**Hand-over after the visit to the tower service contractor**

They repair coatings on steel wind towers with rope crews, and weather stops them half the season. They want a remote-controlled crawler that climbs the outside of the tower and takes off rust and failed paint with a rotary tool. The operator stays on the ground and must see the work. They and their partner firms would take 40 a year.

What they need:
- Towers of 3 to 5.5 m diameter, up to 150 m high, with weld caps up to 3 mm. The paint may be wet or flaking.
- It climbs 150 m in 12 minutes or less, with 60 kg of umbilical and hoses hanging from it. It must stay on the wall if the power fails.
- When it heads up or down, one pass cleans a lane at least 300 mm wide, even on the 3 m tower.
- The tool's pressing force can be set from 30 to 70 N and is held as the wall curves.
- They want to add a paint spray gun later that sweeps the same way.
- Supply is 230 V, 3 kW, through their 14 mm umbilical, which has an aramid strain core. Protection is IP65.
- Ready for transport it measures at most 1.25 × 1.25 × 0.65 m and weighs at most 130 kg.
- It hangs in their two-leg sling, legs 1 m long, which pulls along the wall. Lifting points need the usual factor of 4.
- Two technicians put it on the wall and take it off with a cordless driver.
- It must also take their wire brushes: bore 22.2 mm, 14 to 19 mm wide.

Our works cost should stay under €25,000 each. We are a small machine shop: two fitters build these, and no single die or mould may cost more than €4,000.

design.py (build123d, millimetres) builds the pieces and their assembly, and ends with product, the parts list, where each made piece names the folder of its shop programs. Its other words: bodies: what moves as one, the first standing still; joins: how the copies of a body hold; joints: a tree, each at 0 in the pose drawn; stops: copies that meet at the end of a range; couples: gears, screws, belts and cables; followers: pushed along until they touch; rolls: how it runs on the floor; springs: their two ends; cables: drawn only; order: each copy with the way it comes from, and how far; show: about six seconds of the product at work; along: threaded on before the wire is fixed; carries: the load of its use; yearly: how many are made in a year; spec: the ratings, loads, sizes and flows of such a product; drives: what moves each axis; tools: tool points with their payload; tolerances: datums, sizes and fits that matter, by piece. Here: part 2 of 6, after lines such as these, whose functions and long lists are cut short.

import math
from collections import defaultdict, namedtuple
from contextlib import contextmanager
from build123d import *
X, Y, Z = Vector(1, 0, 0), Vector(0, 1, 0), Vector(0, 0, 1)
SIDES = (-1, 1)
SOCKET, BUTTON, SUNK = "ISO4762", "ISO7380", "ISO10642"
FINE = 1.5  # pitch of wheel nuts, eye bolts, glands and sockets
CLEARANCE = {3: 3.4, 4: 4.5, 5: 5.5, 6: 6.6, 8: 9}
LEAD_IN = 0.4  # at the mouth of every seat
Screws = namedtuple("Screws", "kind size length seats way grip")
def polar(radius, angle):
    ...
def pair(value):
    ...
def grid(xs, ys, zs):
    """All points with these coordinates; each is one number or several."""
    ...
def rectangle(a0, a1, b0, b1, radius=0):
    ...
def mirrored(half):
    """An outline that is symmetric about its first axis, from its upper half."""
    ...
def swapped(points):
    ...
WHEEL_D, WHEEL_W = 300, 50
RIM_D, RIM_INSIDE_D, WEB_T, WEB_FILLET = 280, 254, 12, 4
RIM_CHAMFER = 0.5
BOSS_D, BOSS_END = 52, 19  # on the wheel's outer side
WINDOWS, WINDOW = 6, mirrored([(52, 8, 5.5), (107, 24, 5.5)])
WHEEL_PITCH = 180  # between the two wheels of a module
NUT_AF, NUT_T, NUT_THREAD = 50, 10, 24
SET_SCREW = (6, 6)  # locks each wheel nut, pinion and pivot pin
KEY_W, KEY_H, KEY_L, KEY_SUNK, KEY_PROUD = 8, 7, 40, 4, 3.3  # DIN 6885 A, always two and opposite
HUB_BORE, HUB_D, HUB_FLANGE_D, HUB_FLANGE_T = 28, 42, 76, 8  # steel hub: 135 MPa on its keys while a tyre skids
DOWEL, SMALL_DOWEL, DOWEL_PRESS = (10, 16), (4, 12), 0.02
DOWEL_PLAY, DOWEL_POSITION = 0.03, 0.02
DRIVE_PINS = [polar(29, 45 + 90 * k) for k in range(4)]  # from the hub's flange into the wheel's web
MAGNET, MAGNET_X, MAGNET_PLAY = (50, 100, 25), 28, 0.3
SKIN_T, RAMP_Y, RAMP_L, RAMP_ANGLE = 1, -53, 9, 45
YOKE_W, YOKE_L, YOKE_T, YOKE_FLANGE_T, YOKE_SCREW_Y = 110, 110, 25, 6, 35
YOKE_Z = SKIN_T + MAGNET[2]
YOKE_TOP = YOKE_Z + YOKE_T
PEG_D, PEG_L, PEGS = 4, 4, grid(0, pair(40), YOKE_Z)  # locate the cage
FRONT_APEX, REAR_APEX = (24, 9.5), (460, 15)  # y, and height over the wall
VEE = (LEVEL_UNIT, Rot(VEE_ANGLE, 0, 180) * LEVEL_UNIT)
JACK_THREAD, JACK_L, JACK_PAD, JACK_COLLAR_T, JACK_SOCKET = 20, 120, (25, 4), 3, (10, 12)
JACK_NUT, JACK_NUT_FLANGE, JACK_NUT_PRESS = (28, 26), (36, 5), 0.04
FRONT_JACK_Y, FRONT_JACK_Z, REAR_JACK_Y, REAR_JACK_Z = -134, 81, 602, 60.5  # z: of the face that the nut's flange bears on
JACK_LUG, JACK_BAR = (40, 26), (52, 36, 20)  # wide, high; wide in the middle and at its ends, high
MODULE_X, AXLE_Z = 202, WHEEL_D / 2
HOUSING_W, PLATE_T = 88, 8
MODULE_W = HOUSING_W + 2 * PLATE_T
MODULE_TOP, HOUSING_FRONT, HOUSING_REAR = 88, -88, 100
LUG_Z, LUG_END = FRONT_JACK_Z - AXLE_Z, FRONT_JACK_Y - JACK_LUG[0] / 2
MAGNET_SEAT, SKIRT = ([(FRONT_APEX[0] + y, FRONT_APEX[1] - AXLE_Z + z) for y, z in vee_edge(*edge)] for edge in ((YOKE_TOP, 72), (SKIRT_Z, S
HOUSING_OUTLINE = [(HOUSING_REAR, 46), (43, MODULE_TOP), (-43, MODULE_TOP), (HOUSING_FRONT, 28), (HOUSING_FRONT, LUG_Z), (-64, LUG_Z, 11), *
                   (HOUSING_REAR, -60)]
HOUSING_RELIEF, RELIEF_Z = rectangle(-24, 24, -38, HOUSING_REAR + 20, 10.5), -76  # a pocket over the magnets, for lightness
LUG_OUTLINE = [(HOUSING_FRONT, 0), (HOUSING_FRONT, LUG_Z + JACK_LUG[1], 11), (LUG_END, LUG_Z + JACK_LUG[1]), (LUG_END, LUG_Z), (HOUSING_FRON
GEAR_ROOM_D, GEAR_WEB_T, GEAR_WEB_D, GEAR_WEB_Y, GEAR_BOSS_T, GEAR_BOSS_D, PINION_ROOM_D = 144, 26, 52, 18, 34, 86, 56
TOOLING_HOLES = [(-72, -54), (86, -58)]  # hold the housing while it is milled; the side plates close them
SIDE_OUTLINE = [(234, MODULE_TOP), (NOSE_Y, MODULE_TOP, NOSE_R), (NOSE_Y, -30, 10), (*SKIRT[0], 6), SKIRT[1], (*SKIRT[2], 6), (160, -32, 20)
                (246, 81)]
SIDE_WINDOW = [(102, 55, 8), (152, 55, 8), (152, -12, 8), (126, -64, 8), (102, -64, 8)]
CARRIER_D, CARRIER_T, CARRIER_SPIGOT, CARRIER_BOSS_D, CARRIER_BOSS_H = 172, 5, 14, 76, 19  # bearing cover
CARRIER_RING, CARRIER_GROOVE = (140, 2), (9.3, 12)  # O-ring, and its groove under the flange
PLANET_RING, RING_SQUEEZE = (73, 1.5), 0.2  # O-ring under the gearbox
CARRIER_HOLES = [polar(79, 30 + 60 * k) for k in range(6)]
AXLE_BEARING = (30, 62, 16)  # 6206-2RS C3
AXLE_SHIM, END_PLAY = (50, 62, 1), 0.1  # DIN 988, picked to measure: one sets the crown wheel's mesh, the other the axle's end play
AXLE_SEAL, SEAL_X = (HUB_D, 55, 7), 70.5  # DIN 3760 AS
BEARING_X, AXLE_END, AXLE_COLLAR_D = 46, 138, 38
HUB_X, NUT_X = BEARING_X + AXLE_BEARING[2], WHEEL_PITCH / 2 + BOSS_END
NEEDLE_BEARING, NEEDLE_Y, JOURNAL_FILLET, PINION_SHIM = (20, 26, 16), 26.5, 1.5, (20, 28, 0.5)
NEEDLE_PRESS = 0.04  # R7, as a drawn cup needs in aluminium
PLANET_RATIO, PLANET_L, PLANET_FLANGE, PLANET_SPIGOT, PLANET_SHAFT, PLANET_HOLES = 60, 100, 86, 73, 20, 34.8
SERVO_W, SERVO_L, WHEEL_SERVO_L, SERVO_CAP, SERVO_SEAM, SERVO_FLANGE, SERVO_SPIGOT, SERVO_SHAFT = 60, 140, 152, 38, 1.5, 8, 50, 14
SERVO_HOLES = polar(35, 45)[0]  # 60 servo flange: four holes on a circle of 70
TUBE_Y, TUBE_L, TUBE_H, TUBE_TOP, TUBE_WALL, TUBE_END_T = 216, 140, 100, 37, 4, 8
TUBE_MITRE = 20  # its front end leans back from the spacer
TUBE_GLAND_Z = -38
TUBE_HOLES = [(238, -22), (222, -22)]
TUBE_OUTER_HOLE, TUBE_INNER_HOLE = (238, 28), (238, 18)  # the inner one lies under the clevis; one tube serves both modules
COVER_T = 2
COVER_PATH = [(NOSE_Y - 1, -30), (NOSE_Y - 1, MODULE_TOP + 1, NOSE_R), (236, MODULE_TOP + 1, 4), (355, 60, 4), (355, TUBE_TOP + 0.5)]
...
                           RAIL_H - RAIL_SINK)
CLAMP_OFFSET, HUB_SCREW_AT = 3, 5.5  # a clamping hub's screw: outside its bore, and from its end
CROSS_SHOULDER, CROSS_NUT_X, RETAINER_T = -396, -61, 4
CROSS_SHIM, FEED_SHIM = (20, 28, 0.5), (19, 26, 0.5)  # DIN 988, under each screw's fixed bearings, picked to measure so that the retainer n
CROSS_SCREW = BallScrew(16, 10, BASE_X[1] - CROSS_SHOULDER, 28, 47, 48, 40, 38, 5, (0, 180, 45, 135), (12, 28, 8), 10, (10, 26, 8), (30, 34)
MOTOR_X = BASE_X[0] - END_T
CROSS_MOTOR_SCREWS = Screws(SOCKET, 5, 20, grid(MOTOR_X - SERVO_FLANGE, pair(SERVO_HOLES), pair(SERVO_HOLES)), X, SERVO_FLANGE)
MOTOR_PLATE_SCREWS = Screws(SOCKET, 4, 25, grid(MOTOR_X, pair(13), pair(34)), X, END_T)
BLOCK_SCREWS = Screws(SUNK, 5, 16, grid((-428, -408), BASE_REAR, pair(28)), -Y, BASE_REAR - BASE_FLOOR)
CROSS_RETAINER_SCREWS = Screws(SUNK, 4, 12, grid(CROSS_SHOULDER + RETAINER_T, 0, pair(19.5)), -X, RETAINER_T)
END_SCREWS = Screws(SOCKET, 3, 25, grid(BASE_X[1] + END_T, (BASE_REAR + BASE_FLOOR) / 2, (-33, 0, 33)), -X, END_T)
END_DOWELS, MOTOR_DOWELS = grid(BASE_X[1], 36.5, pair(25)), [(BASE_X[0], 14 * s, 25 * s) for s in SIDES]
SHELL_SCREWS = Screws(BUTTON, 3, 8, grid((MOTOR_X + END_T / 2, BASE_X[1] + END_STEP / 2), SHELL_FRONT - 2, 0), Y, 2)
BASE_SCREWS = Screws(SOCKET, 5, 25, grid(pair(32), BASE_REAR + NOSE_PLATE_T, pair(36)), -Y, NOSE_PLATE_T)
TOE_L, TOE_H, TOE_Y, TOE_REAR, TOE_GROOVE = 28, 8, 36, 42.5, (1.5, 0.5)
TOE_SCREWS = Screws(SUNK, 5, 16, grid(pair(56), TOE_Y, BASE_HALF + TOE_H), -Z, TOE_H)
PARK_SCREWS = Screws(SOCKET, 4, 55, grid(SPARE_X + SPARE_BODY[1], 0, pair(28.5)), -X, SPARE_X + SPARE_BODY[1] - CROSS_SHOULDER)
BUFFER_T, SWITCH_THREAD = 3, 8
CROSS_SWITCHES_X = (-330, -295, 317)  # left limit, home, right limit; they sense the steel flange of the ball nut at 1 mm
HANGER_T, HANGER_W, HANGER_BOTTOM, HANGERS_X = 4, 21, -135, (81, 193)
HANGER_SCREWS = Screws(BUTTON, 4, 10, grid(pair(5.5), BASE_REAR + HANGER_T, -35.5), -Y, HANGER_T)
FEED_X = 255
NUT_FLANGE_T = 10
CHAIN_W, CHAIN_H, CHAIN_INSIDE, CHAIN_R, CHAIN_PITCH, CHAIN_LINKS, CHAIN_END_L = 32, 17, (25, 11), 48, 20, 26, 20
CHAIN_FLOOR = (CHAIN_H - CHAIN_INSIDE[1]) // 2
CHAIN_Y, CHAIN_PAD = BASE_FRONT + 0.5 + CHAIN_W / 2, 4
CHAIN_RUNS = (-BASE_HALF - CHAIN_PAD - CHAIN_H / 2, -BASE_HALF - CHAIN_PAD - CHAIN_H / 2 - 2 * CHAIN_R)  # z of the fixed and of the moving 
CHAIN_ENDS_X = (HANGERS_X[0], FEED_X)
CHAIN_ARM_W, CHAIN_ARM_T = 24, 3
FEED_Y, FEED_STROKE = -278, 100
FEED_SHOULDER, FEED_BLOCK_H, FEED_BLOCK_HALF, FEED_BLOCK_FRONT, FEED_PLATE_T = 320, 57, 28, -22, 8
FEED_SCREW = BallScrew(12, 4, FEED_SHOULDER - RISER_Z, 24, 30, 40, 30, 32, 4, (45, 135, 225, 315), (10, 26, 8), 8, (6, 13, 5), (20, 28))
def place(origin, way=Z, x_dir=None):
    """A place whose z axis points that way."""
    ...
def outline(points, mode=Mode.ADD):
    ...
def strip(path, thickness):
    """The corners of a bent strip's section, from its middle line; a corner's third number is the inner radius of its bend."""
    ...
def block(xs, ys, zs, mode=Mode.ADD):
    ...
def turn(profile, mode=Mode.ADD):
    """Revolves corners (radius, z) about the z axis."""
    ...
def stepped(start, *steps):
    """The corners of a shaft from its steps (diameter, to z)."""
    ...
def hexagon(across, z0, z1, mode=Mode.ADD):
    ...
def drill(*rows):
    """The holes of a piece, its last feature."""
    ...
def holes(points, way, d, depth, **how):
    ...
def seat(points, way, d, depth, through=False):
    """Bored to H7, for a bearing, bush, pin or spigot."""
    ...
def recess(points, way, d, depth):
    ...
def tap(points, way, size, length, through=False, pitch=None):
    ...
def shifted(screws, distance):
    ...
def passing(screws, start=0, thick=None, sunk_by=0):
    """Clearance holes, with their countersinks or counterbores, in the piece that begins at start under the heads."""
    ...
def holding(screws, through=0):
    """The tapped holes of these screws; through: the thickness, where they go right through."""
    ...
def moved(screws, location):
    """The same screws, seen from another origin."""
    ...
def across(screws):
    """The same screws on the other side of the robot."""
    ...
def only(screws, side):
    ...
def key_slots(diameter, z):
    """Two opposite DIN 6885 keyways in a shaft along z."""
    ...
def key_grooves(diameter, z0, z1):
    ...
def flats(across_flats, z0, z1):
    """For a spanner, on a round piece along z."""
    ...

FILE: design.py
# ================================================================ wheels
RIM = [(RIM_INSIDE_D / 2, WEB_T / 2, WEB_FILLET), (RIM_INSIDE_D / 2, WHEEL_W / 2 - RIM_CHAMFER), (RIM_INSIDE_D / 2 + RIM_CHAMFER, WHEEL_W / 2),
       (RIM_D / 2, WHEEL_W / 2)]


def make_wheel():  # its outer side faces +z
    r = HUB_D / 2
    with BuildPart() as wheel:
        turn([(r + LEAD_IN, -WEB_T / 2), (r, LEAD_IN - WEB_T / 2), (r, BOSS_END - 0.5), (r + 0.5, BOSS_END), (BOSS_D / 2, BOSS_END),
              (BOSS_D / 2, WEB_T / 2, WEB_FILLET), *mirrored(RIM)])
        with BuildSketch():
            with PolarLocations(0, WINDOWS):
                outline(WINDOW)
        extrude(amount=WHEEL_W, both=True, mode=Mode.SUBTRACT)
        drill(recess([(*p, -WEB_T / 2) for p in DRIVE_PINS], Z, DOWEL[0] + 0.1, DOWEL[1] - HUB_FLANGE_T + 0.5))
    return wheel.part


HUB_FACE, HUB_END = (WHEEL_PITCH - WEB_T) / 2, NUT_X - 0.5
HUB_BACK = HUB_FACE - HUB_FLANGE_T
HUB_PROFILE = [(HUB_BORE / 2, HUB_X + 0.5), (HUB_BORE / 2 + 0.5, HUB_X), (HUB_D / 2 - 1.5, HUB_X), (HUB_D / 2, HUB_X + 2), (HUB_D / 2, HUB_BACK),
               (HUB_FLANGE_D / 2, HUB_BACK), (HUB_FLANGE_D / 2, HUB_FACE), (HUB_D / 2 - 0.015, HUB_FACE), (HUB_D / 2 - 0.015, HUB_END - 0.5),
               (HUB_D / 2 - 0.5, HUB_END), (HUB_BORE / 2, HUB_END)]


def make_wheel_hub():  # the wheel nut draws the web against its flange, and its nose against the bearing; the seal runs on the nose
    with BuildPart() as hub:
        turn(HUB_PROFILE)
        key_grooves(HUB_BORE, HUB_X, HUB_END)
        drill(seat([(*p, HUB_FACE) for p in DRIVE_PINS], -Z, DOWEL[0] - DOWEL_PRESS, HUB_FLANGE_T, True))
    return hub.part


TYRE_PROFILE = mirrored([(RIM_D / 2, WHEEL_W / 2), (WHEEL_D / 2, WHEEL_W / 2, 1)])


def make_tyre():
    with BuildPart() as tyre:
        turn(TYRE_PROFILE)
    return tyre.part


def make_wheel_nut():
    with BuildPart() as nut:
        hexagon(NUT_AF, 0, NUT_T)
        drill(tap([(0, 0, NUT_T)], -Z, NUT_THREAD, NUT_T, True, FINE), tap([(0, NUT_AF / 2, NUT_T / 2)], -Y, SET_SCREW[0], (NUT_AF - NUT_THREAD) / 2 + 1, True))
    return nut.part


# ================================================================ drive module
PLANET_SCREWS = Screws(SOCKET, 6, 20, grid(pair(PLANET_HOLES), HOUSING_REAR + 10, pair(PLANET_HOLES)), -Y, 10)
DRIVE_MOTOR_Y = HOUSING_REAR + PLANET_L
DRIVE_MOTOR_SCREWS = Screws(SOCKET, 5, 16, grid(pair(SERVO_HOLES), DRIVE_MOTOR_Y + SERVO_FLANGE, pair(SERVO_HOLES)), -Y, SERVO_FLANGE)
CARRIER_SCREWS = [Screws(SOCKET, 6, 25, [(s * (MODULE_W / 2 + CARRIER_T), y, z) for y, z in CARRIER_HOLES], X * -s, CARRIER_T + PLATE_T) for s in SIDES]
COVER_SCREWS = Screws(BUTTON, 4, 10, grid(pair((MODULE_W - PLATE_T) / 2), COVER_HOLES_Y, MODULE_TOP + COVER_T), -Z, COVER_T)
UNDER_MODULE, UNDER_TAIL = Pos(0, FRONT_APEX[0], FRONT_APEX[1] - AXLE_Z), Pos(0, *REAR_APEX) * Rot(0, 0, 180)
YOKE_SCREWS = [Screws(BUTTON, 6, 16, grid(s * MODULE_W / 2, pair(YOKE_SCREW_Y), YOKE_TOP - 7), X * -s, PLATE_T) for s in SIDES]
AT_PIVOT = Pos(0, BEAM_Y, BEAM_Z - AXLE_Z)
PINION_ROOM_Y = GEAR_BOSS_D / 2
ROOM_LEAD_IN, PLANET_RING_ROOM = 0.8, PLANET_RING[1] * (1 - RING_SQUEEZE)


def make_gear_housing():  # the bevel gears run in grease
    with BuildPart() as housing:
        with BuildSketch(Plane.YZ):
            outline(HOUSING_OUTLINE)
        extrude(amount=HOUSING_W / 2, both=True)
        with BuildSketch(Plane.YZ):  # carries the jack
            outline(LUG_OUTLINE)
        extrude(amount=JACK_LUG[0] / 2, both=True)
        with BuildSketch(Plane.XY.offset(RELIEF_Z)):
            outline(HOUSING_RELIEF)
        extrude(amount=MAGNET_SEAT[0][1] - RELIEF_Z, mode=Mode.SUBTRACT)
        with BuildSketch(Plane.YZ) as opening:  # leaves a web only round the pinion and the eye bolt, and a low rib where the cuts from both sides meet
            Circle(GEAR_ROOM_D / 2 - 1)
            outline(rectangle(-GEAR_ROOM_D, GEAR_WEB_Y, -GEAR_ROOM_D, EYE_WEB_Z), Mode.INTERSECT)
            fillet(opening.vertices(), 10.5)
            Circle(GEAR_WEB_D / 2)
        extrude(amount=HOUSING_W, both=True, mode=Mode.SUBTRACT)
        for s in SIDES:
            with BuildSketch(Plane.YZ.offset(s * GEAR_BOSS_T / 2)):
                Circle(GEAR_ROOM_D / 2)
            extrude(amount=s * HOUSING_W, mode=Mode.SUBTRACT)
            with BuildSketch(Plane.YZ.offset(s * GEAR_WEB_T / 2)):  # leaves a boss for the needle bearing
                Circle(GEAR_ROOM_D / 2)
                Circle(GEAR_BOSS_D / 2, mode=Mode.SUBTRACT)
            extrude(amount=s * HOUSING_W, mode=Mode.SUBTRACT)
        chamfer([e for e in housing.edges().filter_by(GeomType.CIRCLE) if abs(e.radius - GEAR_ROOM_D / 2) < 0.1 and abs(e.center().X) > GEAR_WEB_T], ROOM_LEAD_IN)
        rear = [(0, HOUSING_REAR, 0)]
        drill(recess(rear, -Y, PINION_ROOM_D, HOUSING_REAR - PINION_ROOM_Y), recess(rear, -Y, PLANET_SPIGOT + 4, PLANET_RING_ROOM),
              seat([(0, HOUSING_REAR - PLANET_RING_ROOM, 0)], -Y, PLANET_SPIGOT, 3),
              holes([(0, PINION_ROOM_Y, 0)], -Y, NEEDLE_BEARING[0] + 2, PINION_ROOM_Y - GEAR_WEB_Y),
              seat([(0, PINION_ROOM_Y, 0)], -Y, NEEDLE_BEARING[1] - NEEDLE_PRESS, PINION_ROOM_Y - NEEDLE_Y), holding(PLANET_SCREWS), *map(holding, CARRIER_SCREWS),
              *(holes([(s * HOUSING_W / 2, y, z) for y, z in TOOLING_HOLES], X * -s, CLEARANCE[6], HOUSING_W / 2) for s in SIDES),
              tap([(0, 0, MODULE_TOP)], -Z, EYE_THREAD, EYE_TAP_L, pitch=FINE), tap(MOUNT_HOLES, -Z, 10, 12),
              seat([(0, FRONT_JACK_Y, LUG_Z)], Z, JACK_NUT[0], JACK_LUG[1], True))
    return housing.part


def yoke_holes(location):
    """In a plate about x = 0 that carries a set of magnets."""
    points = [(location * unit * Pos(p)).position for unit in VEE for p in YOKE_SCREWS[0].seats]
    return holes([(PLATE_T / 2, p.Y, p.Z) for p in points], -X, CLEARANCE[YOKE_SCREWS[0].size], PLATE_T)


def tube_screws(side, *upper):
    return Screws(BUTTON, 4, 12, [(side * MODULE_W / 2, y, z) for y, z in (*upper, *TUBE_HOLES)], X * -side, PLATE_T)


def from_pivot(points):
    return [(AT_PIVOT * Pos(PLATE_T / 2, *p[-2:])).position for p in points]


def module_plate(tube_hole, *rows):
    face = PLATE_T / 2
    with BuildPart() as plate:
        with BuildSketch(Plane.YZ):
            outline(SIDE_OUTLINE)
            outline(SIDE_WINDOW, Mode.SUBTRACT)
            Circle(GEAR_ROOM_D / 2 + 1, mode=Mode.SUBTRACT)
        extrude(amount=face, both=True)
        drill(holes([(face, y, z) for y, z in CARRIER_HOLES], -X, CLEARANCE[6], PLATE_T),
              holes([(face, y, z) for y, z in (tube_hole, *TUBE_HOLES)], -X, CLEARANCE[tube_screws(1).size], PLATE_T), yoke_holes(UNDER_MODULE),
              holes(from_pivot(CLEVIS_SCREWS.seats), -X, CLEARANCE[CLEVIS_SCREWS.size], PLATE_T), tap(grid(0, COVER_HOLES_Y, MODULE_TOP), -Z, 4, 10), *rows)
    return plate.part


def make_side_plate():  # the outer one
    return module_plate(TUBE_OUTER_HOLE, holes(from_pivot(SPACER_SCREWS.seats), -X, CLEARANCE[SPACER_SCREWS.size], PLATE_T),
                        holes(from_pivot([SIDE_PIN_HOLE]), -X, 6, PLATE_T), seat(from_pivot(SPACER_DOWELS), -X, SPACER_DOWEL[0] + DOWEL_PLAY, PLATE_T, True))


def make_pivot_plate():  # the inner one, which carries the clevis
    return module_plate(TUBE_INNER_HOLE, seat(from_pivot(CLEVIS_DOWELS), -X, DOWEL[0] - DOWEL_PRESS, PLATE_T, True))


# 62 H7: the cover slides over the outer ring, and a retaining compound of medium strength keeps the ring from creeping in the aluminium.
SEAT_R, SEAT_Z = AXLE_BEARING[1] / 2 + 0.012, HUB_X + AXLE_SHIM[2] + END_PLAY / 2 - MODULE_W / 2
SPIGOT_R, GROOVE_R = GEAR_ROOM_D / 2 - 0.09, GEAR_ROOM_D / 2 - CARRIER_RING[1] * (1 - RING_SQUEEZE)
CARRIER_PROFILE = [(AXLE_SEAL[1] / 2, SEAT_Z), (AXLE_SEAL[1] / 2, CARRIER_BOSS_H - 0.5), (AXLE_SEAL[1] / 2 + 0.3, CARRIER_BOSS_H),
                   (CARRIER_BOSS_D / 2 - 1, CARRIER_BOSS_H), (CARRIER_BOSS_D / 2, CARRIER_BOSS_H - 1), (CARRIER_BOSS_D / 2, CARRIER_T),
                   (CARRIER_D / 2 - 0.5, CARRIER_T), (CARRIER_D / 2, CARRIER_T - 0.5), (CARRIER_D / 2, 0), (SPIGOT_R, 0), (SPIGOT_R, -CARRIER_GROOVE[0]),
                   (GROOVE_R, -CARRIER_GROOVE[0]), (GROOVE_R, -CARRIER_GROOVE[1]), (SPIGOT_R, -CARRIER_GROOVE[1]), (SPIGOT_R, 0.8 - CARRIER_SPIGOT),
                   (GEAR_ROOM_D / 2 - 0.8, -CARRIER_SPIGOT), (GEAR_ROOM_D / 2 - 5, -CARRIER_SPIGOT), (GEAR_ROOM_D / 2 - 5, -3), (SEAT_R + 0.5, -3),
                   (SEAT_R, -2.5), (SEAT_R, SEAT_Z)]


def make_bearing_cover():
    with BuildPart() as cover:
        turn(CARRIER_PROFILE)
        drill(holes([(z, y, CARRIER_T) for y, z in CARRIER_HOLES], -Z, CLEARANCE[6], CARRIER_T))
    return cover.part


JOURNAL_D = AXLE_BEARING[0] + 0.016  # 30 m5


def axle_end(s):
    """Hub seat, relief and thread of one end."""
    seat_r, thread_r, end = HUB_BORE / 2 - 0.01, NUT_THREAD / 2, NUT_X - 1
    corners = [(JOURNAL_D / 2, HUB_X - 1), (AXLE_BEARING[0] / 2 - 0.5, HUB_X - 0.5), (seat_r, HUB_X - 0.5), (seat_r, end - 3), (thread_r - 1.1, end - 3),
               (thread_r - 1.1, end), (thread_r, end), (thread_r, AXLE_END - 1.2), (thread_r - 1.2, AXLE_END), (0, AXLE_END)]
    return [(r, s * z) for r, z in corners]


AXLE_PROFILE = [*axle_end(-1)[::-1], (JOURNAL_D / 2, -BEARING_X), (AXLE_COLLAR_D / 2, -BEARING_X), (AXLE_COLLAR_D / 2, 0), (JOURNAL_D / 2, 0), *axle_end(1)]
AXLE_KEYS = [(HUB_BORE, s * (HUB_X + 1 + KEY_L / 2)) for s in SIDES] + [(AXLE_BEARING[0], BEARING_X / 2)]


def make_axle():
    with BuildPart() as axle:
        turn(AXLE_PROFILE)
        for key in AXLE_KEYS:
            key_slots(*key)
        drill(*(tap([(0, 0, s * AXLE_END)], Z * -s, 6, 10) for s in SIDES))
    return axle.part


def make_motor_tube():
    with BuildPart() as tube:
        with BuildSketch(Plane.XZ.offset(-TUBE_Y - TUBE_L)):
            with Locations((0, TUBE_TOP - TUBE_H / 2)):
                RectangleRounded(HOUSING_W, TUBE_H, 2)
                Rectangle(HOUSING_W - 2 * TUBE_WALL, TUBE_H - 2 * TUBE_WALL, mode=Mode.SUBTRACT)
        extrude(amount=2 * TUBE_L)
        split(bisect_by=Plane((0, TUBE_Y, TUBE_TOP - TUBE_H / 2), z_dir=(0, *polar(1, -TUBE_MITRE))))
        drill(*(holding(tube_screws(s, TUBE_OUTER_HOLE, TUBE_INNER_HOLE), TUBE_WALL) for s in SIDES))
    return tube.part


def make_tube_end():
    half, skid = HOUSING_W / 2 + 3, TUBE_TOP - TUBE_H - 20
    with BuildPart() as end:
        with BuildSketch(Plane.XZ.offset(-TUBE_Y - TUBE_L)):
            outline(swapped(mirrored([(TUBE_TOP + 3, half, 3), (skid, half, 6), (skid, half - 16, 6), (skid + 14, half - 20, 4)])))
        extrude(amount=-TUBE_END_T)
        drill(tap([(0, TUBE_Y + TUBE_L + TUBE_END_T, TUBE_GLAND_Z)], -Y, GLAND_THREAD, TUBE_END_T, True, FINE))
    return end.part


def make_module_cover():
    top = MODULE_TOP + COVER_T
    with BuildPart() as cover:
        with BuildSketch(Plane.YZ):
            outline(strip(COVER_PATH, COVER_T))
        extrude(amount=MODULE_W / 2, both=True)
        with BuildSketch():
            outline(COVER_PLAN)
        extrude(amount=2 * top, both=True, mode=Mode.INTERSECT)
        with BuildSketch():  # its screws sit in slots that open to the edge
            with Locations(*((x + math.copysign(PLATE_T, x), y) for x, y, _ in COVER_SCREWS.seats)):
                SlotCenterToCenter(2 * PLATE_T, CLEARANCE[COVER_SCREWS.size])
        extrude(amount=2 * top, mode=Mode.SUBTRACT)
        drill(holes([(0, 0, top)], -Z, EYE_THREAD + 1, COVER_T), holes([(x, y, top) for x, y, _ in MOUNT_HOLES], -Z, 13, COVER_T))
    return cover.part

EYE_PROFILE = [(0, EYE_TIP), (EYE_THREAD / 2 - 1, EYE_TIP), (EYE_THREAD / 2, EYE_TIP + 1), (EYE_THREAD / 2, EYE_THREAD_END),
               (EYE_SHANK / 2, EYE_THREAD_END + EYE_BLEND_L, EYE_BLEND_R), (EYE_SHANK / 2, EYE_NECK_Z + EYE_SHANK / 2, EYE_SHANK / 2),
               (0, EYE_NECK_Z + EYE_SHANK / 2)]


def make_eye_bolt():  # hardened and tempered to 34 HRC, crack tested and proof loaded; its nut is drawn to 150 N m
    with BuildPart() as bolt:
        with Locations((0, 0, EYE_Z)):
            Torus(EYE_R, EYE_WIRE / 2, rotation=(90, 0, 0))
        turn(EYE_PROFILE)
        fillet(bolt.edges().filter_by(GeomType.BSPLINE), EYE_NECK_R)
    return bolt.part


# ================================================================ magnet units
def make_yoke():  # its back fits between the side plates, and is screwed from there, away from the field
    back, shoulder = HOUSING_W / 2, YOKE_Z + YOKE_FLANGE_T
    with BuildPart() as yoke:
        with BuildSketch(Plane.XZ):
            outline(swapped(mirrored([(YOKE_Z, YOKE_W / 2), (shoulder, YOKE_W / 2), (shoulder, back), (YOKE_TOP, back)])))
        extrude(amount=YOKE_L / 2, both=True)
        drill(*map(holding, YOKE_SCREWS), holes(PEGS, Z, PEG_D + 0.2, PEG_L + 1, through=False))
    return yoke.part


RAMP_WAY = Vector(*polar(1, 180 - RAMP_ANGLE))
RAMP_END = Vector(RAMP_Y, SKIN_T) + RAMP_WAY * RAMP_L


def make_magnet_cage():  # guides the blocks while a screw press lowers them onto the yoke, holds them apart, and backs the skin's ramp
    with BuildPart() as cage:
        with BuildSketch(Plane.YZ):
            outline([(YOKE_L / 2, SKIN_T), (RAMP_Y, SKIN_T, 1.5), (RAMP_END.X, RAMP_END.Y), (RAMP_END.X, YOKE_Z), (YOKE_L / 2, YOKE_Z)])
        extrude(amount=YOKE_W / 2, both=True)
        with BuildSketch():
            with GridLocations(2 * MAGNET_X, 0, 2, 1):
                Rectangle(MAGNET[0] + MAGNET_PLAY, MAGNET[1] + MAGNET_PLAY)
        extrude(amount=YOKE_Z, mode=Mode.SUBTRACT)
        with Locations(*PEGS):
            Cylinder(PEG_D / 2, PEG_L, align=(Align.CENTER, Align.CENTER, Align.MIN))
    return cage.part


def make_magnet_skin():
    half = SKIN_T / 2
    end = RAMP_END + Z.cross(RAMP_WAY) * half
    with BuildPart() as skin:
        with BuildSketch(Plane.YZ):
            outline(strip([(YOKE_L / 2, half), (RAMP_Y - half * math.tan(math.radians(RAMP_ANGLE / 2)), half, 1.5), (end.X, end.Y)], SKIN_T))
        extrude(amount=YOKE_W / 2, both=True)
    return skin.part


# ================================================================ tilt pivots; origin on the pin, x toward the module
def make_clevis():
    width, depth = PAD_GROOVE
    with BuildPart() as clevis:
        with BuildSketch(Plane.XZ):
            outline(mirrored([(CLEVIS_BACK, CLEVIS_H / 2), (CLEVIS_FLOOR, CLEVIS_H / 2), (-LUG_R, LUG_R - 2, 15)]))
        extrude(amount=CLEVIS_W / 2, both=True)
        block((-2 * LUG_R, CLEVIS_FLOOR), pair(LUG_Y), pair(CLEVIS_H), Mode.SUBTRACT)
        block((0, CLEVIS_FLOOR + depth), pair(width / 2), pair(CLEVIS_H), Mode.SUBTRACT)
        drill(seat([(0, -CLEVIS_W / 2, 0)], Y, PIN_D, CLEVIS_W, True), holding(CLEVIS_SCREWS, CLEVIS_BASE_T),
              seat(CLEVIS_DOWELS, -X, DOWEL[0] + DOWEL_PLAY, DOWEL[1] - PLATE_T + 0.5),
              tap([(0, PIN_LOCK_Y, -LUG_R - 3.5)], Z, SET_SCREW[0], LUG_R + 4.5 - PIN_D / 2, True))
    return clevis.part


def make_plate_spacer():
    inner, outer = SPACER_FLANGES_T
    with BuildPart() as spacer:
        block(SPACER_X, pair(SPACER_W / 2), pair(CLEVIS_H / 2))
        for s in SIDES:
            block(SPACER_GAP_X, pair(SPACER_W), (s * SPACER_WEB_T / 2, s * CLEVIS_H), Mode.SUBTRACT)
        drill(holes(shifted(CLEVIS_SCREWS, inner), X, CLEARANCE[CLEVIS_SCREWS.size], inner), holding(SPACER_SCREWS, outer),
              holes([(SPACER_X[1], y, z) for _, y, z in CLEVIS_SCREWS.seats], -X, CLEARANCE[CLEVIS_SCREWS.size], outer),
              seat(SPACER_DOWELS, -X, SPACER_DOWEL[0] - DOWEL_PRESS, SPACER_DOWEL[1] - PLATE_T))
    return spacer.part


def make_stop_pad():
    with BuildPart() as pad:
        with BuildSketch(Plane.YZ.offset(CLEVIS_FLOOR + PAD_GROOVE[1])):
            RectangleRounded(PAD_W, CLEVIS_H, 1)
        extrude(amount=-PAD_T)
    return pad.part


PIN_HEAD, PIN_L, PIN_R, PIN_GROOVE = (30, 5), CLEVIS_W + 4, PIN_D / 2 - 0.03, (CLEVIS_W + 0.3, CLEVIS_W + 1.6)
PIN_PROFILE = [(0, -PIN_HEAD[1]), (PIN_HEAD[0] / 2 - 0.5, -PIN_HEAD[1]), (PIN_HEAD[0] / 2, 0.5 - PIN_HEAD[1]), (PIN_HEAD[0] / 2, 0), (PIN_R, 0),
               (PIN_R, PIN_GROOVE[0]), (CIRCLIP[0] / 2, PIN_GROOVE[0]), (CIRCLIP[0] / 2, PIN_GROOVE[1]), (PIN_R, PIN_GROOVE[1]), (PIN_R, PIN_L - 0.8),
               (PIN_R - 0.8, PIN_L), (0, PIN_L)]


def make_pivot_pin():  # a circlip holds it, so nothing pinches the fork; it stays in when a module comes off
    with BuildPart() as pin:
        turn(PIN_PROFILE)
    return pin.part


BEAM_END = PIVOT_X + BEAM_NOSE
BEAM_PROFILE = stepped(-BEAM_END, (BEAM_END_D, -BEAM_SHOULDER), (BEAM_D, BEAM_SHOULDER), (BEAM_END_D, BEAM_END))
BEAM_FLAT_FROM = PIVOT_X - LUG_R - 5
# Seen along the pins, as (z, x): each nose has two stop faces, which lie flat on the clevis's floor at full tilt
STOP_FACE = [(PIVOT_X + (CLEVIS_FLOOR - x * math.sin(math.radians(TILT))) / math.cos(math.radians(TILT)), x) for x in (0, BEAM_END_D)]
BEAM_NOSES = mirrored([*STOP_FACE, *((-z, x) for z, x in STOP_FACE[::-1])])


def make_cross_beam():  # along z; its x points up in the robot
    with BuildPart() as beam:
        turn(BEAM_PROFILE)
        for end in SIDES:
            for s in SIDES:
                block(pair(BEAM_END_D), (s * BEAM_FLAT, s * BEAM_END_D), (end * BEAM_FLAT_FROM, end * BEAM_END), Mode.SUBTRACT)
        with BuildSketch(Plane.XZ):
            outline(swapped(BEAM_NOSES))
        extrude(amount=BEAM_END_D, both=True, mode=Mode.INTERSECT)
        flats(BEAM_SPANNER[0], *pair(BEAM_SPANNER[1] / 2))
        drill(tap(grid(BEAM_END_D / 2, 0, pair(BEAM_TAP_X)), -X, 6, 10), seat(grid(0, BEAM_FLAT, pair(PIVOT_X)), -Y, BUSH[1], 2 * BEAM_FLAT, True),
              seat(grid(BEAM_D / 2, 0, pair(COLLAR_X)), -X, BEAM_PIN_D - DOWEL_PRESS, BEAM_D, True))
    return beam.part


# ================================================================ frame
def make_beam_saddle():  # origin on the beam's axis; x points outward
    seat_z = SADDLE_SEAT - BEAM_Z
    with BuildPart() as saddle:
        with BuildSketch(Plane.YZ):
            outline(swapped(mirrored([(-COLLAR_GAP, COLLAR_R), (seat_z - 22, COLLAR_R, 8)])))
            Circle(BEAM_D / 2, mode=Mode.SUBTRACT)
        extrude(amount=COLLAR_W / 2, both=True)
        block((-COLLAR_W, 0), pair(2 * COLLAR_R), (seat_z, 3 * seat_z), Mode.SUBTRACT)  # rebate for the cheek
        mouth = 1 - BEAM_D / 2
        drill(holding(CAP_SCREWS), holding(SADDLE_SCREWS, COLLAR_W / 2), recess([(0, 0, mouth)], -Z, BEAM_PIN_D + 0.1, mouth - BEAM_PIN_FOOT + 0.5))
    return saddle.part


def make_beam_cap():
    with BuildPart() as cap:
        with BuildSketch(Plane.YZ):
            Circle(COLLAR_R)
            outline(rectangle(*pair(COLLAR_R), 0, COLLAR_TOP), Mode.INTERSECT)
            Circle(BEAM_D / 2, mode=Mode.SUBTRACT)
        extrude(amount=COLLAR_W / 2, both=True)
        drill(passing(CAP_SCREWS, thick=9, sunk_by=COLLAR_TOP - 9), holes([(0, 0, COLLAR_TOP)], -Z, BEAM_PIN_D + 0.2, COLLAR_TOP - BEAM_D / 2 + 1, sink=18),
              tap(grid(pair(15), pair(12.5), COLLAR_TOP), -Z, 4, 6))
    return cap.part


TIE_SCREWS = Screws(SUNK, 6, 25, [(CHEEK_X + CHEEK_T, y, z) for y, z in TIES], -X, CHEEK_T)
RIGHT_COLLAR = Pos(COLLAR_X, BEAM_Y, BEAM_Z)


def cheek(side):
    """The right one carries the mast, and has room for the tip of a screw of the box."""
    hand = (lambda screws: screws) if side > 0 else across
    right_only = [holding(MAST_SCREWS), holes([(CHEEK_MID, BOX_Y + BOX_SCREWS.seats[-1][1], DECK_Z)], -Z, CLEARANCE[BOX_SCREWS.size], 2, through=False)]
    with BuildPart() as plate:
        with BuildSketch(Plane.YZ.offset(side * CHEEK_X)):
            outline(CHEEK_OUTLINE)
            outline(CHEEK_WINDOW, Mode.SUBTRACT)
        extrude(amount=side * CHEEK_T)
        drill(passing(hand(TIE_SCREWS)), passing(hand(moved(SADDLE_SCREWS, RIGHT_COLLAR))), passing(hand(TAIL_SCREWS)), holding(hand(ARM_TOP_SCREWS)),
              holding(hand(ARM_SIDE_SCREWS), CHEEK_T), tap([(side * CHEEK_X, *CHEEK_HOLE)], X * side, 6, CHEEK_T, True),
              *(holding(only(screws, side)) for screws in (DECK_SCREWS, JACK_BAR_SCREWS, RESISTOR_SCREWS)), *(right_only if side > 0 else []))
    return plate.part


def make_right_cheek():
    return cheek(1)


def make_left_cheek():
    return cheek(-1)


def make_tie_rod():
    with BuildPart() as rod:
        Cylinder(TIE_D / 2, 2 * CHEEK_X)
        for s in SIDES:  # spanner flats
            block(pair(TIE_D), (s * TIE_AF / 2, s * TIE_D), (CHEEK_X - TIE_FLAT_L, CHEEK_X), Mode.SUBTRACT)
        drill(*(tap([(0, 0, s * CHEEK_X)], Z * -s, TIE_SCREWS.size, 15) for s in SIDES))
    return rod.part


def nose_arm(side):
    hand, outer = (lambda screws: screws) if side > 0 else across, side * (CHEEK_X + CHEEK_T)
    with BuildPart() as arm:
        with BuildSketch(Plane.YZ.offset(outer)):
            outline(ARM_OUTLINE)
        extrude(amount=-side * ARM_W)
        with BuildSketch(Plane.YZ.offset(outer)):  # rebate for the cheek, with play ahead of it
            outline([(20, CHEEK_TOP), *((y - 0.6, *rest) for y, *rest in CHEEK_FRONT), (20, CHEEK_FRONT[-1][1])])
        extrude(amount=-side * CHEEK_T, mode=Mode.SUBTRACT)
        drill(passing(hand(ARM_TOP_SCREWS), sunk_by=6.5), passing(hand(ARM_SIDE_SCREWS)), holding(only(NOSE_SCREWS, side)))
    return arm.part


def make_right_nose_arm():
    return nose_arm(1)


def make_left_nose_arm():
    return nose_arm(-1)


CROSS = Pos(0, CROSS_Y, CROSS_Z)
UNDERSIDE = Rot(0, 180, 0)


def make_nose_plate():  # straddles the spine of the slide's base
    with BuildPart() as plate:
        with BuildSketch(Plane.XZ.offset(-NOSE_PLATE_Y)):
            with Locations((0, CROSS_Z)):
                Rectangle(NOSE_PLATE_W, 2 * BASE_HALF)
                RectangleRounded(*DUCT_MOUTH, mode=Mode.SUBTRACT)
        extrude(amount=NOSE_PLATE_T)
        block(pair(NOSE_PLATE_W), (NOSE_PLATE_Y - NOSE_WEB_T, CROSS_Y), [CROSS_Z + z for z in pair(SPINE_HALF + 0.2)], Mode.SUBTRACT)
        drill(passing(NOSE_SCREWS), passing(moved(BASE_SCREWS, CROSS)),
              *(holding(moved(TOE_SCREWS, CROSS * flip), BASE_HALF - SPINE_HALF - 0.2) for flip in (Location(), UNDERSIDE)))
    return plate.part


def make_toe_clamp():  # its lip hooks into the groove of the slide's base
    top, lip = BASE_HALF + TOE_H, BASE_HALF - GROOVE[2] + 0.2
    with BuildPart() as clamp:
        with BuildSketch(Plane.YZ):
            outline([(TOE_REAR, BASE_HALF), (TOE_REAR, top), (GROOVE[1] + 0.3, top), (GROOVE[1] + 0.3, lip), (GROOVE[0] - 0.3, lip), (GROOVE[0] - 0.3, BASE_HALF)])
        extrude(amount=TOE_L / 2, both=True)
        block(pair(TOE_L), (GROOVE[0], GROOVE[0] + TOE_GROOVE[0]), (top - TOE_GROOVE[1], top), Mode.SUBTRACT)
        drill(passing(TOE_SCREWS._replace(seats=[(0, *TOE_SCREWS.seats[0][1:])])))
    return clamp.part


IN_BOX = Pos(0, BOX_Y, BOX_Z)


def make_deck():
    width, depth, y = GLAND_WINDOW
    with BuildPart() as deck:
        with BuildSketch(Plane.XY.offset(DECK_Z)):
            outline(DECK_OUTLINE)
            with Locations((0, BOX_Y + y)):
                RectangleRounded(width, depth, 6, mode=Mode.SUBTRACT)
            with Locations((0, BOX_Y + 34)):
                RectangleRounded(width, 134, 12, mode=Mode.SUBTRACT)
        extrude(amount=DECK_T)
        drill(passing(DECK_SCREWS), holding(moved(BOX_SCREWS, IN_BOX), DECK_T), holding(CLAMP_SCREWS, DECK_T),
              holes([SHACKLE_AT + (0, -SHACKLE_PLAY / 2, DECK_T / 2)], -Z, SHACKLE_D + SHACKLE_PLAY, DECK_T, sink=SHACKLE_D + 2))
    return deck.part


def make_jack_bar():
    middle, end, height = JACK_BAR
    quarter = [(CHEEK_X + CHEEK_T + 2, end / 2, 3), (CHEEK_X - 10, end / 2, 10), (JACK_NUT_FLANGE[0] / 2, middle / 2, 10)]
    with BuildPart() as bar:
        with BuildSketch(Plane.XY.offset(REAR_JACK_Z)):
            with Locations((0, REAR_JACK_Y)):
                outline(mirrored([*quarter, *((-x, y, r) for x, y, r in quarter[::-1])]))
        extrude(amount=height)
        drill(passing(JACK_BAR_SCREWS), seat([(0, REAR_JACK_Y, REAR_JACK_Z)], Z, JACK_NUT[0], height, True))
    return bar.part


JACK_NUT_R = (JACK_NUT[0] + JACK_NUT_PRESS) / 2
JACK_NUT_PROFILE = [(0, -JACK_NUT_FLANGE[1]), (JACK_NUT_FLANGE[0] / 2, -JACK_NUT_FLANGE[1]), (JACK_NUT_FLANGE[0] / 2, 0), (JACK_NUT_R, 0),
                    (JACK_NUT_R, JACK_NUT[1] - 1), (JACK_NUT_R - 0.5, JACK_NUT[1]), (0, JACK_NUT[1])]


def make_jack_nut():  # pressed in from the wall's side, so that its flange takes the load; that face lies on z = 0
    with BuildPart() as nut:
        turn(JACK_NUT_PROFILE)
        drill(tap([(0, 0, JACK_NUT[1])], -Z, JACK_THREAD, JACK_NUT[1] + JACK_NUT_FLANGE[1], True))
    return nut.part


# ================================================================ tail
def make_tail_web():  # origin in its middle plane
    screws = TAIL_SCREWS._replace(seats=[(x, 0, z) for x, y, z in TAIL_SCREWS.seats if y == TAIL_WEBS_Y[0]])
    top = TAIL_WEB_OUTLINE[0][1]
    with BuildPart() as web:
        with BuildSketch(Plane.XZ):
            outline(TAIL_WEB_OUTLINE)
        extrude(amount=TAIL_WEB_T / 2, both=True)
        drill(holding(screws), holding(across(screws)), seat([(0, TAIL_WEB_T / 2, ROCKER_Z)], -Y, PIN_D, TAIL_WEB_T, True),
              tap([(0, 0, top)], -Z, SET_SCREW[0], top - ROCKER_Z - PIN_D / 2 + 1, True))
    return web.part


def make_rocker():
    end, root, half = CASTOR_X + CASTOR_PLATE[1] / 2, CASTOR_X - CASTOR_PLATE[1] / 2, CASTOR_PLATE[0] / 2
    quarter = [(end, half, 6), (root, half, 6), (root - 15, ROCKER_WAIST / 2, 6)]
    with BuildPart() as plate:
        with BuildSketch(Plane.XY.offset(CASTOR_H)):
            with Locations((0, CASTOR_Y)):
                outline(mirrored([*quarter, *((-x, y, r) for x, y, r in quarter[::-1])]))
            with Locations(*grid(pair(CASTOR_X + 5), CASTOR_Y, 0)):
                RectangleRounded(50, 46, 12, mode=Mode.SUBTRACT)
        extrude(amount=ROCKER_T)
        drill(passing(ROCKER_BLOCK_SCREWS), passing(KEEL_SCREWS), holding(CASTOR_SCREWS, ROCKER_T))
    return plate.part


def make_rocker_block():
    with BuildPart() as housing:
        with BuildSketch(Plane.XZ.offset(-CASTOR_Y)):
            outline(swapped(mirrored([(ROCKER_TOP, ROCKER_BLOCK_W / 2), (ROCKER_Z + LUG_R, ROCKER_BLOCK_W / 2, LUG_R)])))
        extrude(amount=ROCKER_FLAT, both=True)
        drill(seat([(0, CASTOR_Y + ROCKER_FLAT, ROCKER_Z)], -Y, BUSH[1], 2 * ROCKER_FLAT, True), holding(ROCKER_BLOCK_SCREWS))
    return housing.part


def make_keel():  # two of them carry the rear magnets; origin in its middle plane
    with BuildPart() as plate:
        with BuildSketch(Plane.YZ):
            outline(KEEL_OUTLINE)
        extrude(amount=PLATE_T / 2, both=True)
        drill(yoke_holes(UNDER_TAIL), holding(KEEL_SCREWS._replace(seats=[(0, y, z) for x, y, z in KEEL_SCREWS.seats if x > 0])))
    return plate.part


# ================================================================ mast and camera
CAMERA = Pos(CAMERA_X, CAMERA_Y, CAMERA_Z)
MAST_ARM_SCREWS = Screws(SUNK, 3, 16, grid(MAST_X - CAMERA_ARM, MAST_Y + MAST_D / 2, CAMERA_ARMS_Z), X, CAMERA_ARM)
PLATE_ARM_SCREWS = Screws(SUNK, 3, 16, grid(MAST_X - CAMERA_ARM, CAMERA_Y + CAMERA_PLATE_T / 2, CAMERA_ARMS_Z), X, CAMERA_ARM)


def make_mast():
    with BuildPart() as mast:
        with BuildSketch(Plane.YZ.offset(MAST_X)):
            outline(MAST_OUTLINE)
            outline(MAST_WINDOW, Mode.SUBTRACT)
        extrude(amount=CHEEK_T)
        drill(passing(MAST_SCREWS), holding(MAST_ARM_SCREWS, CHEEK_T), holes(grid(MAST_MID, MAST_Y, MAST_HOLES_Z), Y, 5, MAST_D))
    return mast.part


def make_camera_arm():  # both arms in one piece, so that they cannot rack
    (low, high), half, end = CAMERA_ARMS_Z, CAMERA_ARM_H / 2, MAST_Y + MAST_D
    with BuildPart() as arm:
        with BuildSketch(Plane.YZ.offset(MAST_X)):
            outline(rectangle(CAMERA_Y, end, low - half, high + half, 0.5))
            outline(rectangle(CAMERA_Y + CAMERA_PLATE_T, 2 * end, low + half, high - half, 1), Mode.SUBTRACT)
        extrude(amount=-CAMERA_ARM)
        drill(passing(MAST_ARM_SCREWS), passing(PLATE_ARM_SCREWS))
    return arm.part


def make_camera_plate():
    a, b = CAMERA_PLATE / 2, CAMERA_PLATE / 2 - CAMERA_CORNER
    with BuildPart() as plate:
        with BuildSketch(Plane.XZ):
            outline(mirrored([(a, a, a), (-b, a), (-a, b)]))
            Circle(22, mode=Mode.SUBTRACT)  # way for the cable
        extrude(amount=-CAMERA_PLATE_T)
        drill(passing(CAMERA_SCREWS), holding(moved(PLATE_ARM_SCREWS, CAMERA.inverse())), holes(grid(-48, 0, pair(50)), Y, 5, CAMERA_PLATE_T),
              tap([(0, CAMERA_PLATE_T / 2, a)], -Z, 5, 8))
    return plate.part


# ================================================================ control box
def unit_screws(unit, spots):
    return Screws(SOCKET, 4, 6, [(x, y + s * (unit.size[1] + FOOT_L) / 2, TRAY_TOP + FOOT_T) for x, y in spots for s in SIDES], -Z, FOOT_T)


def make_box():  # floor and sides; front, back and flange are welded on
    x, mid = BOX[0] / 2, (BOX[0] - BOX_T) / 2
    with BuildPart() as box:
        with BuildSketch(Plane.XZ):
            outline(strip([(-mid, BOX[2]), (-mid, BOX_T / 2, BOX_R), (mid, BOX_T / 2, BOX_R), (mid, BOX[2])], BOX_T))
        extrude(amount=BOX[1] / 2 - BOX_T, both=True)
        drill(holes(GLANDS, Z, GLAND_THREAD + 0.2, BOX_T), passing(BOX_SCREWS, BONDED_SEAL[2]),
              holes([(-x, *p) for p in LARGE_SOCKETS], X, LARGE_THREAD + 2, BOX_T), holes([(-x, *SMALL_SOCKET)], X, SMALL_THREAD + 2, BOX_T),
              *(holes([(s * x, y, z)], X * -s, SMALL_THREAD + 0.2, BOX_T) for s, y, z in WALL_SOCKETS))
    return box.part


def box_wall(side, *rows):
    with BuildPart() as wall:
        with BuildSketch(Plane.XZ.offset(-side * BOX[1] / 2)):
            outline(swapped(mirrored([(0, BOX[0] / 2, BOX_R + BOX_T), (BOX[2], BOX[0] / 2)])))
        extrude(amount=side * BOX_T)
        drill(*rows)
    return wall.part


def make_box_front():
    return box_wall(-1, holes([(VENT_AT[0], -BOX[1] / 2, VENT_AT[1])], Y, 8, BOX_T))


def make_box_back():
    return box_wall(1, holes([(MAINS_X, BOX[1] / 2, MAINS_Z)], -Y, MAINS_THREAD + 0.2, BOX_T), holes([STOP_AT], -Y, STOP_THREAD + 0.3, BOX_T),
                    holes([RESISTOR_GLAND], -Y, GLAND_THREAD + 0.2, BOX_T), passing(DRIVE_SCREWS, DRIVE_SEAL[2] + SINK_BASE))


def make_box_flange():
    with BuildPart() as frame:
        with BuildSketch(Plane.XY.offset(BOX[2])):
            RectangleRounded(*FLANGE, 2)
            RectangleRounded(*FLANGE_OPENING, 4, mode=Mode.SUBTRACT)
        extrude(amount=FLANGE_T)
        drill(holding(LID_SCREWS, FLANGE_T))
    return frame.part


LID_FOOT = LID_Z - LID_FLANGE_T
GASKET_OUTLINE = rectangle(*pair(GASKET[0] / 2), *pair(GASKET[1] / 2), 12)


def make_lid_gasket():
    with BuildPart() as gasket:
        with BuildSketch(Plane.XY.offset(LID_FOOT)):
            outline(GASKET_OUTLINE)
            RectangleRounded(*(v - 2 * GASKET_W for v in GASKET), 4, mode=Mode.SUBTRACT)
        extrude(amount=GASKET_T)
    return gasket.part

def make_lid():  # closed and earthed all over
    a, b, x, y, r = LID[0] / 2 - LID_T, LID[1] / 2 - LID_T, *LID_BOSS, 10.5
    with BuildPart() as lid:
        with BuildSketch(Plane.XY.offset(LID_Z)):
            RectangleRounded(*FLANGE, 2)
        extrude(amount=-LID_FLANGE_T)
        with BuildSketch(Plane.XY.offset(LID_Z)):
            RectangleRounded(*LID[:2], 3)
        extrude(amount=LID[2])
        with BuildSketch(Plane.XY.offset(LID_Z + LID[2] - LID_T)):  # hollow, but for a boss for the earth wire
            outline([(-a, -b, r), (a, -b, r), (a, b, r), (x + 25, b, r), (x + 8, y - 7, 4), (x - 8, y - 7, 4), (x - 25, b, r), (-a, b, r)])
        extrude(amount=-2 * LID[2], mode=Mode.SUBTRACT)
        with BuildSketch(Plane.XY.offset(LID_FOOT)):
            outline(GASKET_OUTLINE)
        extrude(amount=GASKET_ROOM, mode=Mode.SUBTRACT)
        drill(passing(LID_SCREWS), passing(POST_SCREWS), holding(moved(EARTH_SCREW, LID_EARTH)), *(holes([p], -way, PLUG_D, LID_T) for p, way in PLUGS))
    return lid.part


def make_lid_plate():  # the name plate
    with BuildPart() as plate:
        with BuildSketch():
            RectangleRounded(*LID[:2], 3)
        extrude(amount=LID_PLATE_T)
    return plate.part


def make_handle_post():
    with BuildPart() as post:
        turn(stepped(0, (POST_D, POST_H)))
        drill(tap([(0, 0, 0)], Z, 4, 10), tap([(0, 0, POST_H)], -Z, 4, 10))
    return post.part


def make_handle_bar():
    with BuildPart() as bar:
        with BuildSketch():
            outline(rectangle(*pair(6), POSTS_Y[0] - 6, POSTS_Y[1] + 6, 6))
        extrude(amount=BAR_T)
        drill(passing(BAR_SCREWS._replace(seats=grid(0, POSTS_Y, BAR_T))))
    return bar.part


def make_socket_plate():
    face = -BOX[0] / 2 - WALL_PLATE_T
    with BuildPart() as plate:
        with BuildSketch(Plane.YZ.offset(face)):
            outline(SOCKET_PLATE)
        extrude(amount=WALL_PLATE_T)
        drill(tap([(face, *p) for p in LARGE_SOCKETS], X, LARGE_THREAD, WALL_PLATE_T, True, FINE),
              tap([(face, *SMALL_SOCKET)], X, SMALL_THREAD, WALL_PLATE_T, True, FINE), tap(SOCKET_PLATE_TAPS, X, 3, WALL_PLATE_T, True))
    return plate.part


def make_front_plate():
    with BuildPart() as plate:
        with BuildSketch(Plane.XZ.offset(BOX[1] / 2)):
            with Locations(FRONT_PLATE_AT):
                RectangleRounded(*FRONT_PLATE, 5)
        extrude(amount=WALL_PLATE_T)
        drill(tap(FRONT_TAPS, Y, 3, WALL_PLATE_T, True), holes([(VENT_AT[0], -BOX[1] / 2, VENT_AT[1])], -Y, 8, WALL_PLATE_T))
    return plate.part


def make_vent_plate():
    face = BOX[1] / 2 + WALL_PLATE_T
    with BuildPart() as plate:
        with BuildSketch(Plane.XZ.offset(face)):
            with Locations(VENT_AT):
                RectangleRounded(*VENT_PLATE, 5)
        extrude(amount=WALL_PLATE_T)
        drill(tap(VENT_TAPS, Y, 3, WALL_PLATE_T, True), tap([(VENT_AT[0], -face - WALL_PLATE_T, VENT_AT[1])], Y, 8, WALL_PLATE_T, True))
    return plate.part


BOARD_POSTS = [(BOARD_AT[0] + x, BOARD_AT[1] + y, TRAY_TOP) for x, y, _ in BOARD_HOLES]


def make_gear_tray():  # welded to the floor, to which it leads the heat
    (a, b), (width, depth, y) = (v / 2 for v in TRAY), GLAND_WINDOW
    with BuildPart() as plate:
        with BuildSketch(Plane.XY.offset(BOX_T)):
            outline(swapped(mirrored([(b, a, 4), (-b, a, 4), (-b, width / 2, 2), (y + depth / 2, width / 2, 6)])))
            with Locations(*(p[:2] for p in BOX_SCREWS.seats)):  # their seals bear on the floor
                Circle(BONDED_SEAL[1] / 2 + 1, mode=Mode.SUBTRACT)
            outline(TRAY_WINDOW, Mode.SUBTRACT)
        extrude(amount=TRAY_T)
        drill(*(holding(unit_screws(unit, unit.spots), TRAY_T) for unit in UNITS.values()), tap(BOARD_POSTS, -Z, 3, TRAY_T, True),
              holding(moved(EARTH_SCREW, BOX_EARTH), TRAY_T))
    return plate.part


def make_control_board():
    with BuildPart() as board:
        with BuildSketch():
            Rectangle(*BOARD)
        extrude(amount=BOARD_T)
        drill(holes(BOARD_HOLES, Z, 3.2, BOARD_T))
    return board.part


# ================================================================ cross slide
def nut_screws(screw, location):
    """Through the flange of a ball nut, whose seat lies at z = 0 and whose body points to +z."""
    return moved(Screws(SOCKET, screw.bolt, 20, [(*polar(screw.circle / 2, a), -NUT_FLANGE_T) for a in screw.angles], Z, NUT_FLANGE_T), location)


SCREW_NUT_L = 7  # the lock nut behind the bearings


def journal_end(screw):
    return -2 * screw.bearing[2] - SCREW_NUT_L - 1


def hub_screw(bore, z):
    """Draws the slit of a clamping hub shut; the slit lies along +x."""
    return Screws(SOCKET, 3, 8, [(bore / 2 + CLAMP_OFFSET, 2.5, z)], -Y, 3)


def coupling_screws(screw, motor_shaft):
    return hub_screw(screw.drive, HUB_SCREW_AT), hub_screw(motor_shaft, screw.coupling[1] - HUB_SCREW_AT)


def key_ways(screw, motor_shaft, coupling, wall):
    """Holes in the front of a bearing block, through which a key reaches the coupling's screws."""
    seats = [moved(s, coupling * Pos(0, wall - s.seats[0][1], 0)).seats[0] for s in coupling_screws(screw, motor_shaft)]
    return holes(seats, Y, 5, wall - 4)


CROSS_COUPLING = place((CROSS_SHOULDER + journal_end(CROSS_SCREW) - 1, 0, 0), -X, -Z)
FEED_COUPLING = place((0, 0, FEED_SHOULDER - journal_end(FEED_SCREW) + 1), Z, -X)
CROSS_NUT = place((CROSS_NUT_X, 0, 0), X, Z)
HANGER_ROWS = [moved(HANGER_SCREWS, Pos(x, 0, 0)) for x in HANGERS_X]


FIXED_END, MOVING_END = Pos(CHAIN_ENDS_X[0], CHAIN_Y, -BASE_HALF) * Rot(180, 0, 0), Pos(CHAIN_ENDS_X[1], CHAIN_Y, CHAIN_RUNS[1] - CHAIN_H / 2)


def chain_screws(pad):
    return Screws(SUNK, 3, pad + CHAIN_FLOOR + CHAIN_ARM_T, grid(0, pair(6), pad + CHAIN_FLOOR), -Z, pad + CHAIN_FLOOR)


def make_slide_base():
    floor = BASE_REAR - BASE_FLOOR
    with BuildPart() as base:
        with BuildSketch(Plane.YZ.offset(BASE_X[0])):
            outline(BASE_SECTION)
            outline(DUCT_SECTION, Mode.SUBTRACT)
        extrude(amount=BASE_X[1] - BASE_X[0])
        for s in SIDES:
            block(BASE_X, (0, BASE_FLOOR), [s * z for z in RAIL_SEAT], Mode.SUBTRACT)
        block((BASE_X[0], CROSS_SHOULDER), (BASE_REAR, SPINE_REAR), pair(SPINE_HALF), Mode.SUBTRACT)  # the motor's cable comes out here
        with BuildSketch(Plane.XZ.offset(-SPINE_REAR)):
            RectangleRounded(*DUCT_MOUTH)
            with Locations(*grid(CROSS_SWITCHES_X, 0, 0)):
                Circle(SWITCH_WAY / 2)
        extrude(amount=SPINE_REAR - DUCT_REAR, mode=Mode.SUBTRACT)
        drill(holding(CROSS_RAIL_SCREWS), passing(BLOCK_SCREWS), holding(BASE_SCREWS, floor), holding(END_SCREWS),
              holding(moved(chain_screws(CHAIN_PAD), FIXED_END), BASE_WALL), *(holding(row, floor) for row in HANGER_ROWS),
              seat(END_DOWELS, -X, SMALL_DOWEL[0] - DOWEL_PRESS, SMALL_DOWEL[1] / 2),
              tap(grid(CROSS_SWITCHES_X, BASE_FLOOR - RIDGE_H, 0), Y, SWITCH_THREAD, floor + RIDGE_H, True, 1))
    return base.part


def make_slide_cover():
    with BuildPart() as cover:
        with BuildSketch(Plane.YZ.offset(MOTOR_X)):
            outline(SHELL_SECTION)
        extrude(amount=BASE_X[1] + END_STEP - MOTOR_X)
        drill(passing(SHELL_SCREWS))
    return cover.part


def make_motor_plate():
    with BuildPart() as plate:
        with BuildSketch(Plane.YZ.offset(MOTOR_X)):
            outline(END_OUTLINE)
        extrude(amount=END_T)
        centre = [(MOTOR_X, 0, 0)]
        drill(holes(centre, X, 36, END_T), seat(centre, X, SERVO_SPIGOT, 4), holding(CROSS_MOTOR_SCREWS, END_T), passing(MOTOR_PLATE_SCREWS),
              holding(only(SHELL_SCREWS, -1)), seat([(MOTOR_X, y, z) for _, y, z in MOTOR_DOWELS], X, SMALL_DOWEL[0] + DOWEL_PLAY, END_T, True))
    return plate.part


def make_end_plate():
    _, outside, width = CROSS_SCREW.floating
    with BuildPart() as plate:
        with BuildSketch(Plane.YZ.offset(BASE_X[1])):
            outline([(SPINE_REAR, SPINE_HALF), *END_OUTLINE, (SPINE_REAR, -SPINE_HALF)])
        extrude(amount=END_STEP)
        with BuildSketch(Plane.YZ.offset(BASE_X[1] + END_STEP)):
            outline(mirrored([(SPINE_REAR, SPINE_HALF), (BASE_REAR, SHELL_OUTSIDE[0][1]), *SHELL_OUTSIDE[1:]]))
        extrude(amount=END_T - END_STEP)
        drill(seat([(BASE_X[1], 0, 0)], X, outside, width + 1.5), passing(END_SCREWS), holding(only(SHELL_SCREWS, 1)),
              seat(END_DOWELS, X, SMALL_DOWEL[0] + DOWEL_PLAY, SMALL_DOWEL[1] / 2 + 0.5))
    return plate.part


def make_bearing_block():
    _, outside, width = CROSS_SCREW.bearing
    length, depth = CROSS_SHOULDER - BASE_X[0], 2 * width + CROSS_SHIM[2]
    with BuildPart() as housing:
        block((BASE_X[0], CROSS_SHOULDER), (-24, BASE_FLOOR), pair(RAIL_SEAT[1] - 0.5))
        block(BASE_X, (BASE_FLOOR - RIDGE_H - 0.2, BASE_FLOOR), pair(RAIL_SEAT[0] + 0.02), Mode.SUBTRACT)  # straddles the ridge
        inner = [(CROSS_SHOULDER, 0, 0)]
        drill(holes(inner, -X, outside - 4, depth + 4), seat(inner, -X, outside, depth), recess([(BASE_X[0], 0, 0)], X, 36, length - depth - 3),
              key_ways(CROSS_SCREW, SERVO_SHAFT, CROSS_COUPLING, 24), seat(MOTOR_DOWELS, X, SMALL_DOWEL[0] - DOWEL_PRESS, SMALL_DOWEL[1] / 2),
              holding(MOTOR_PLATE_SCREWS), holding(BLOCK_SCREWS), holding(CROSS_RETAINER_SCREWS), holding(PARK_SCREWS))
    return housing.part


def make_cross_retainer():
    with BuildPart() as plate:
        with BuildSketch(Plane.YZ.offset(CROSS_SHOULDER)):
            RectangleRounded(34, 70, 4)
            Circle(CROSS_SCREW.bearing[1] / 2 - 2, mode=Mode.SUBTRACT)
        extrude(amount=RETAINER_T)
        drill(passing(CROSS_RETAINER_SCREWS), passing(PARK_SCREWS, PARK_SCREWS.grip - RETAINER_T))
    return plate.part


FEED = Pos(FEED_X, FEED_Y, 0)
CARRIAGE = CROSS * Pos(FEED_X, 0, 0)
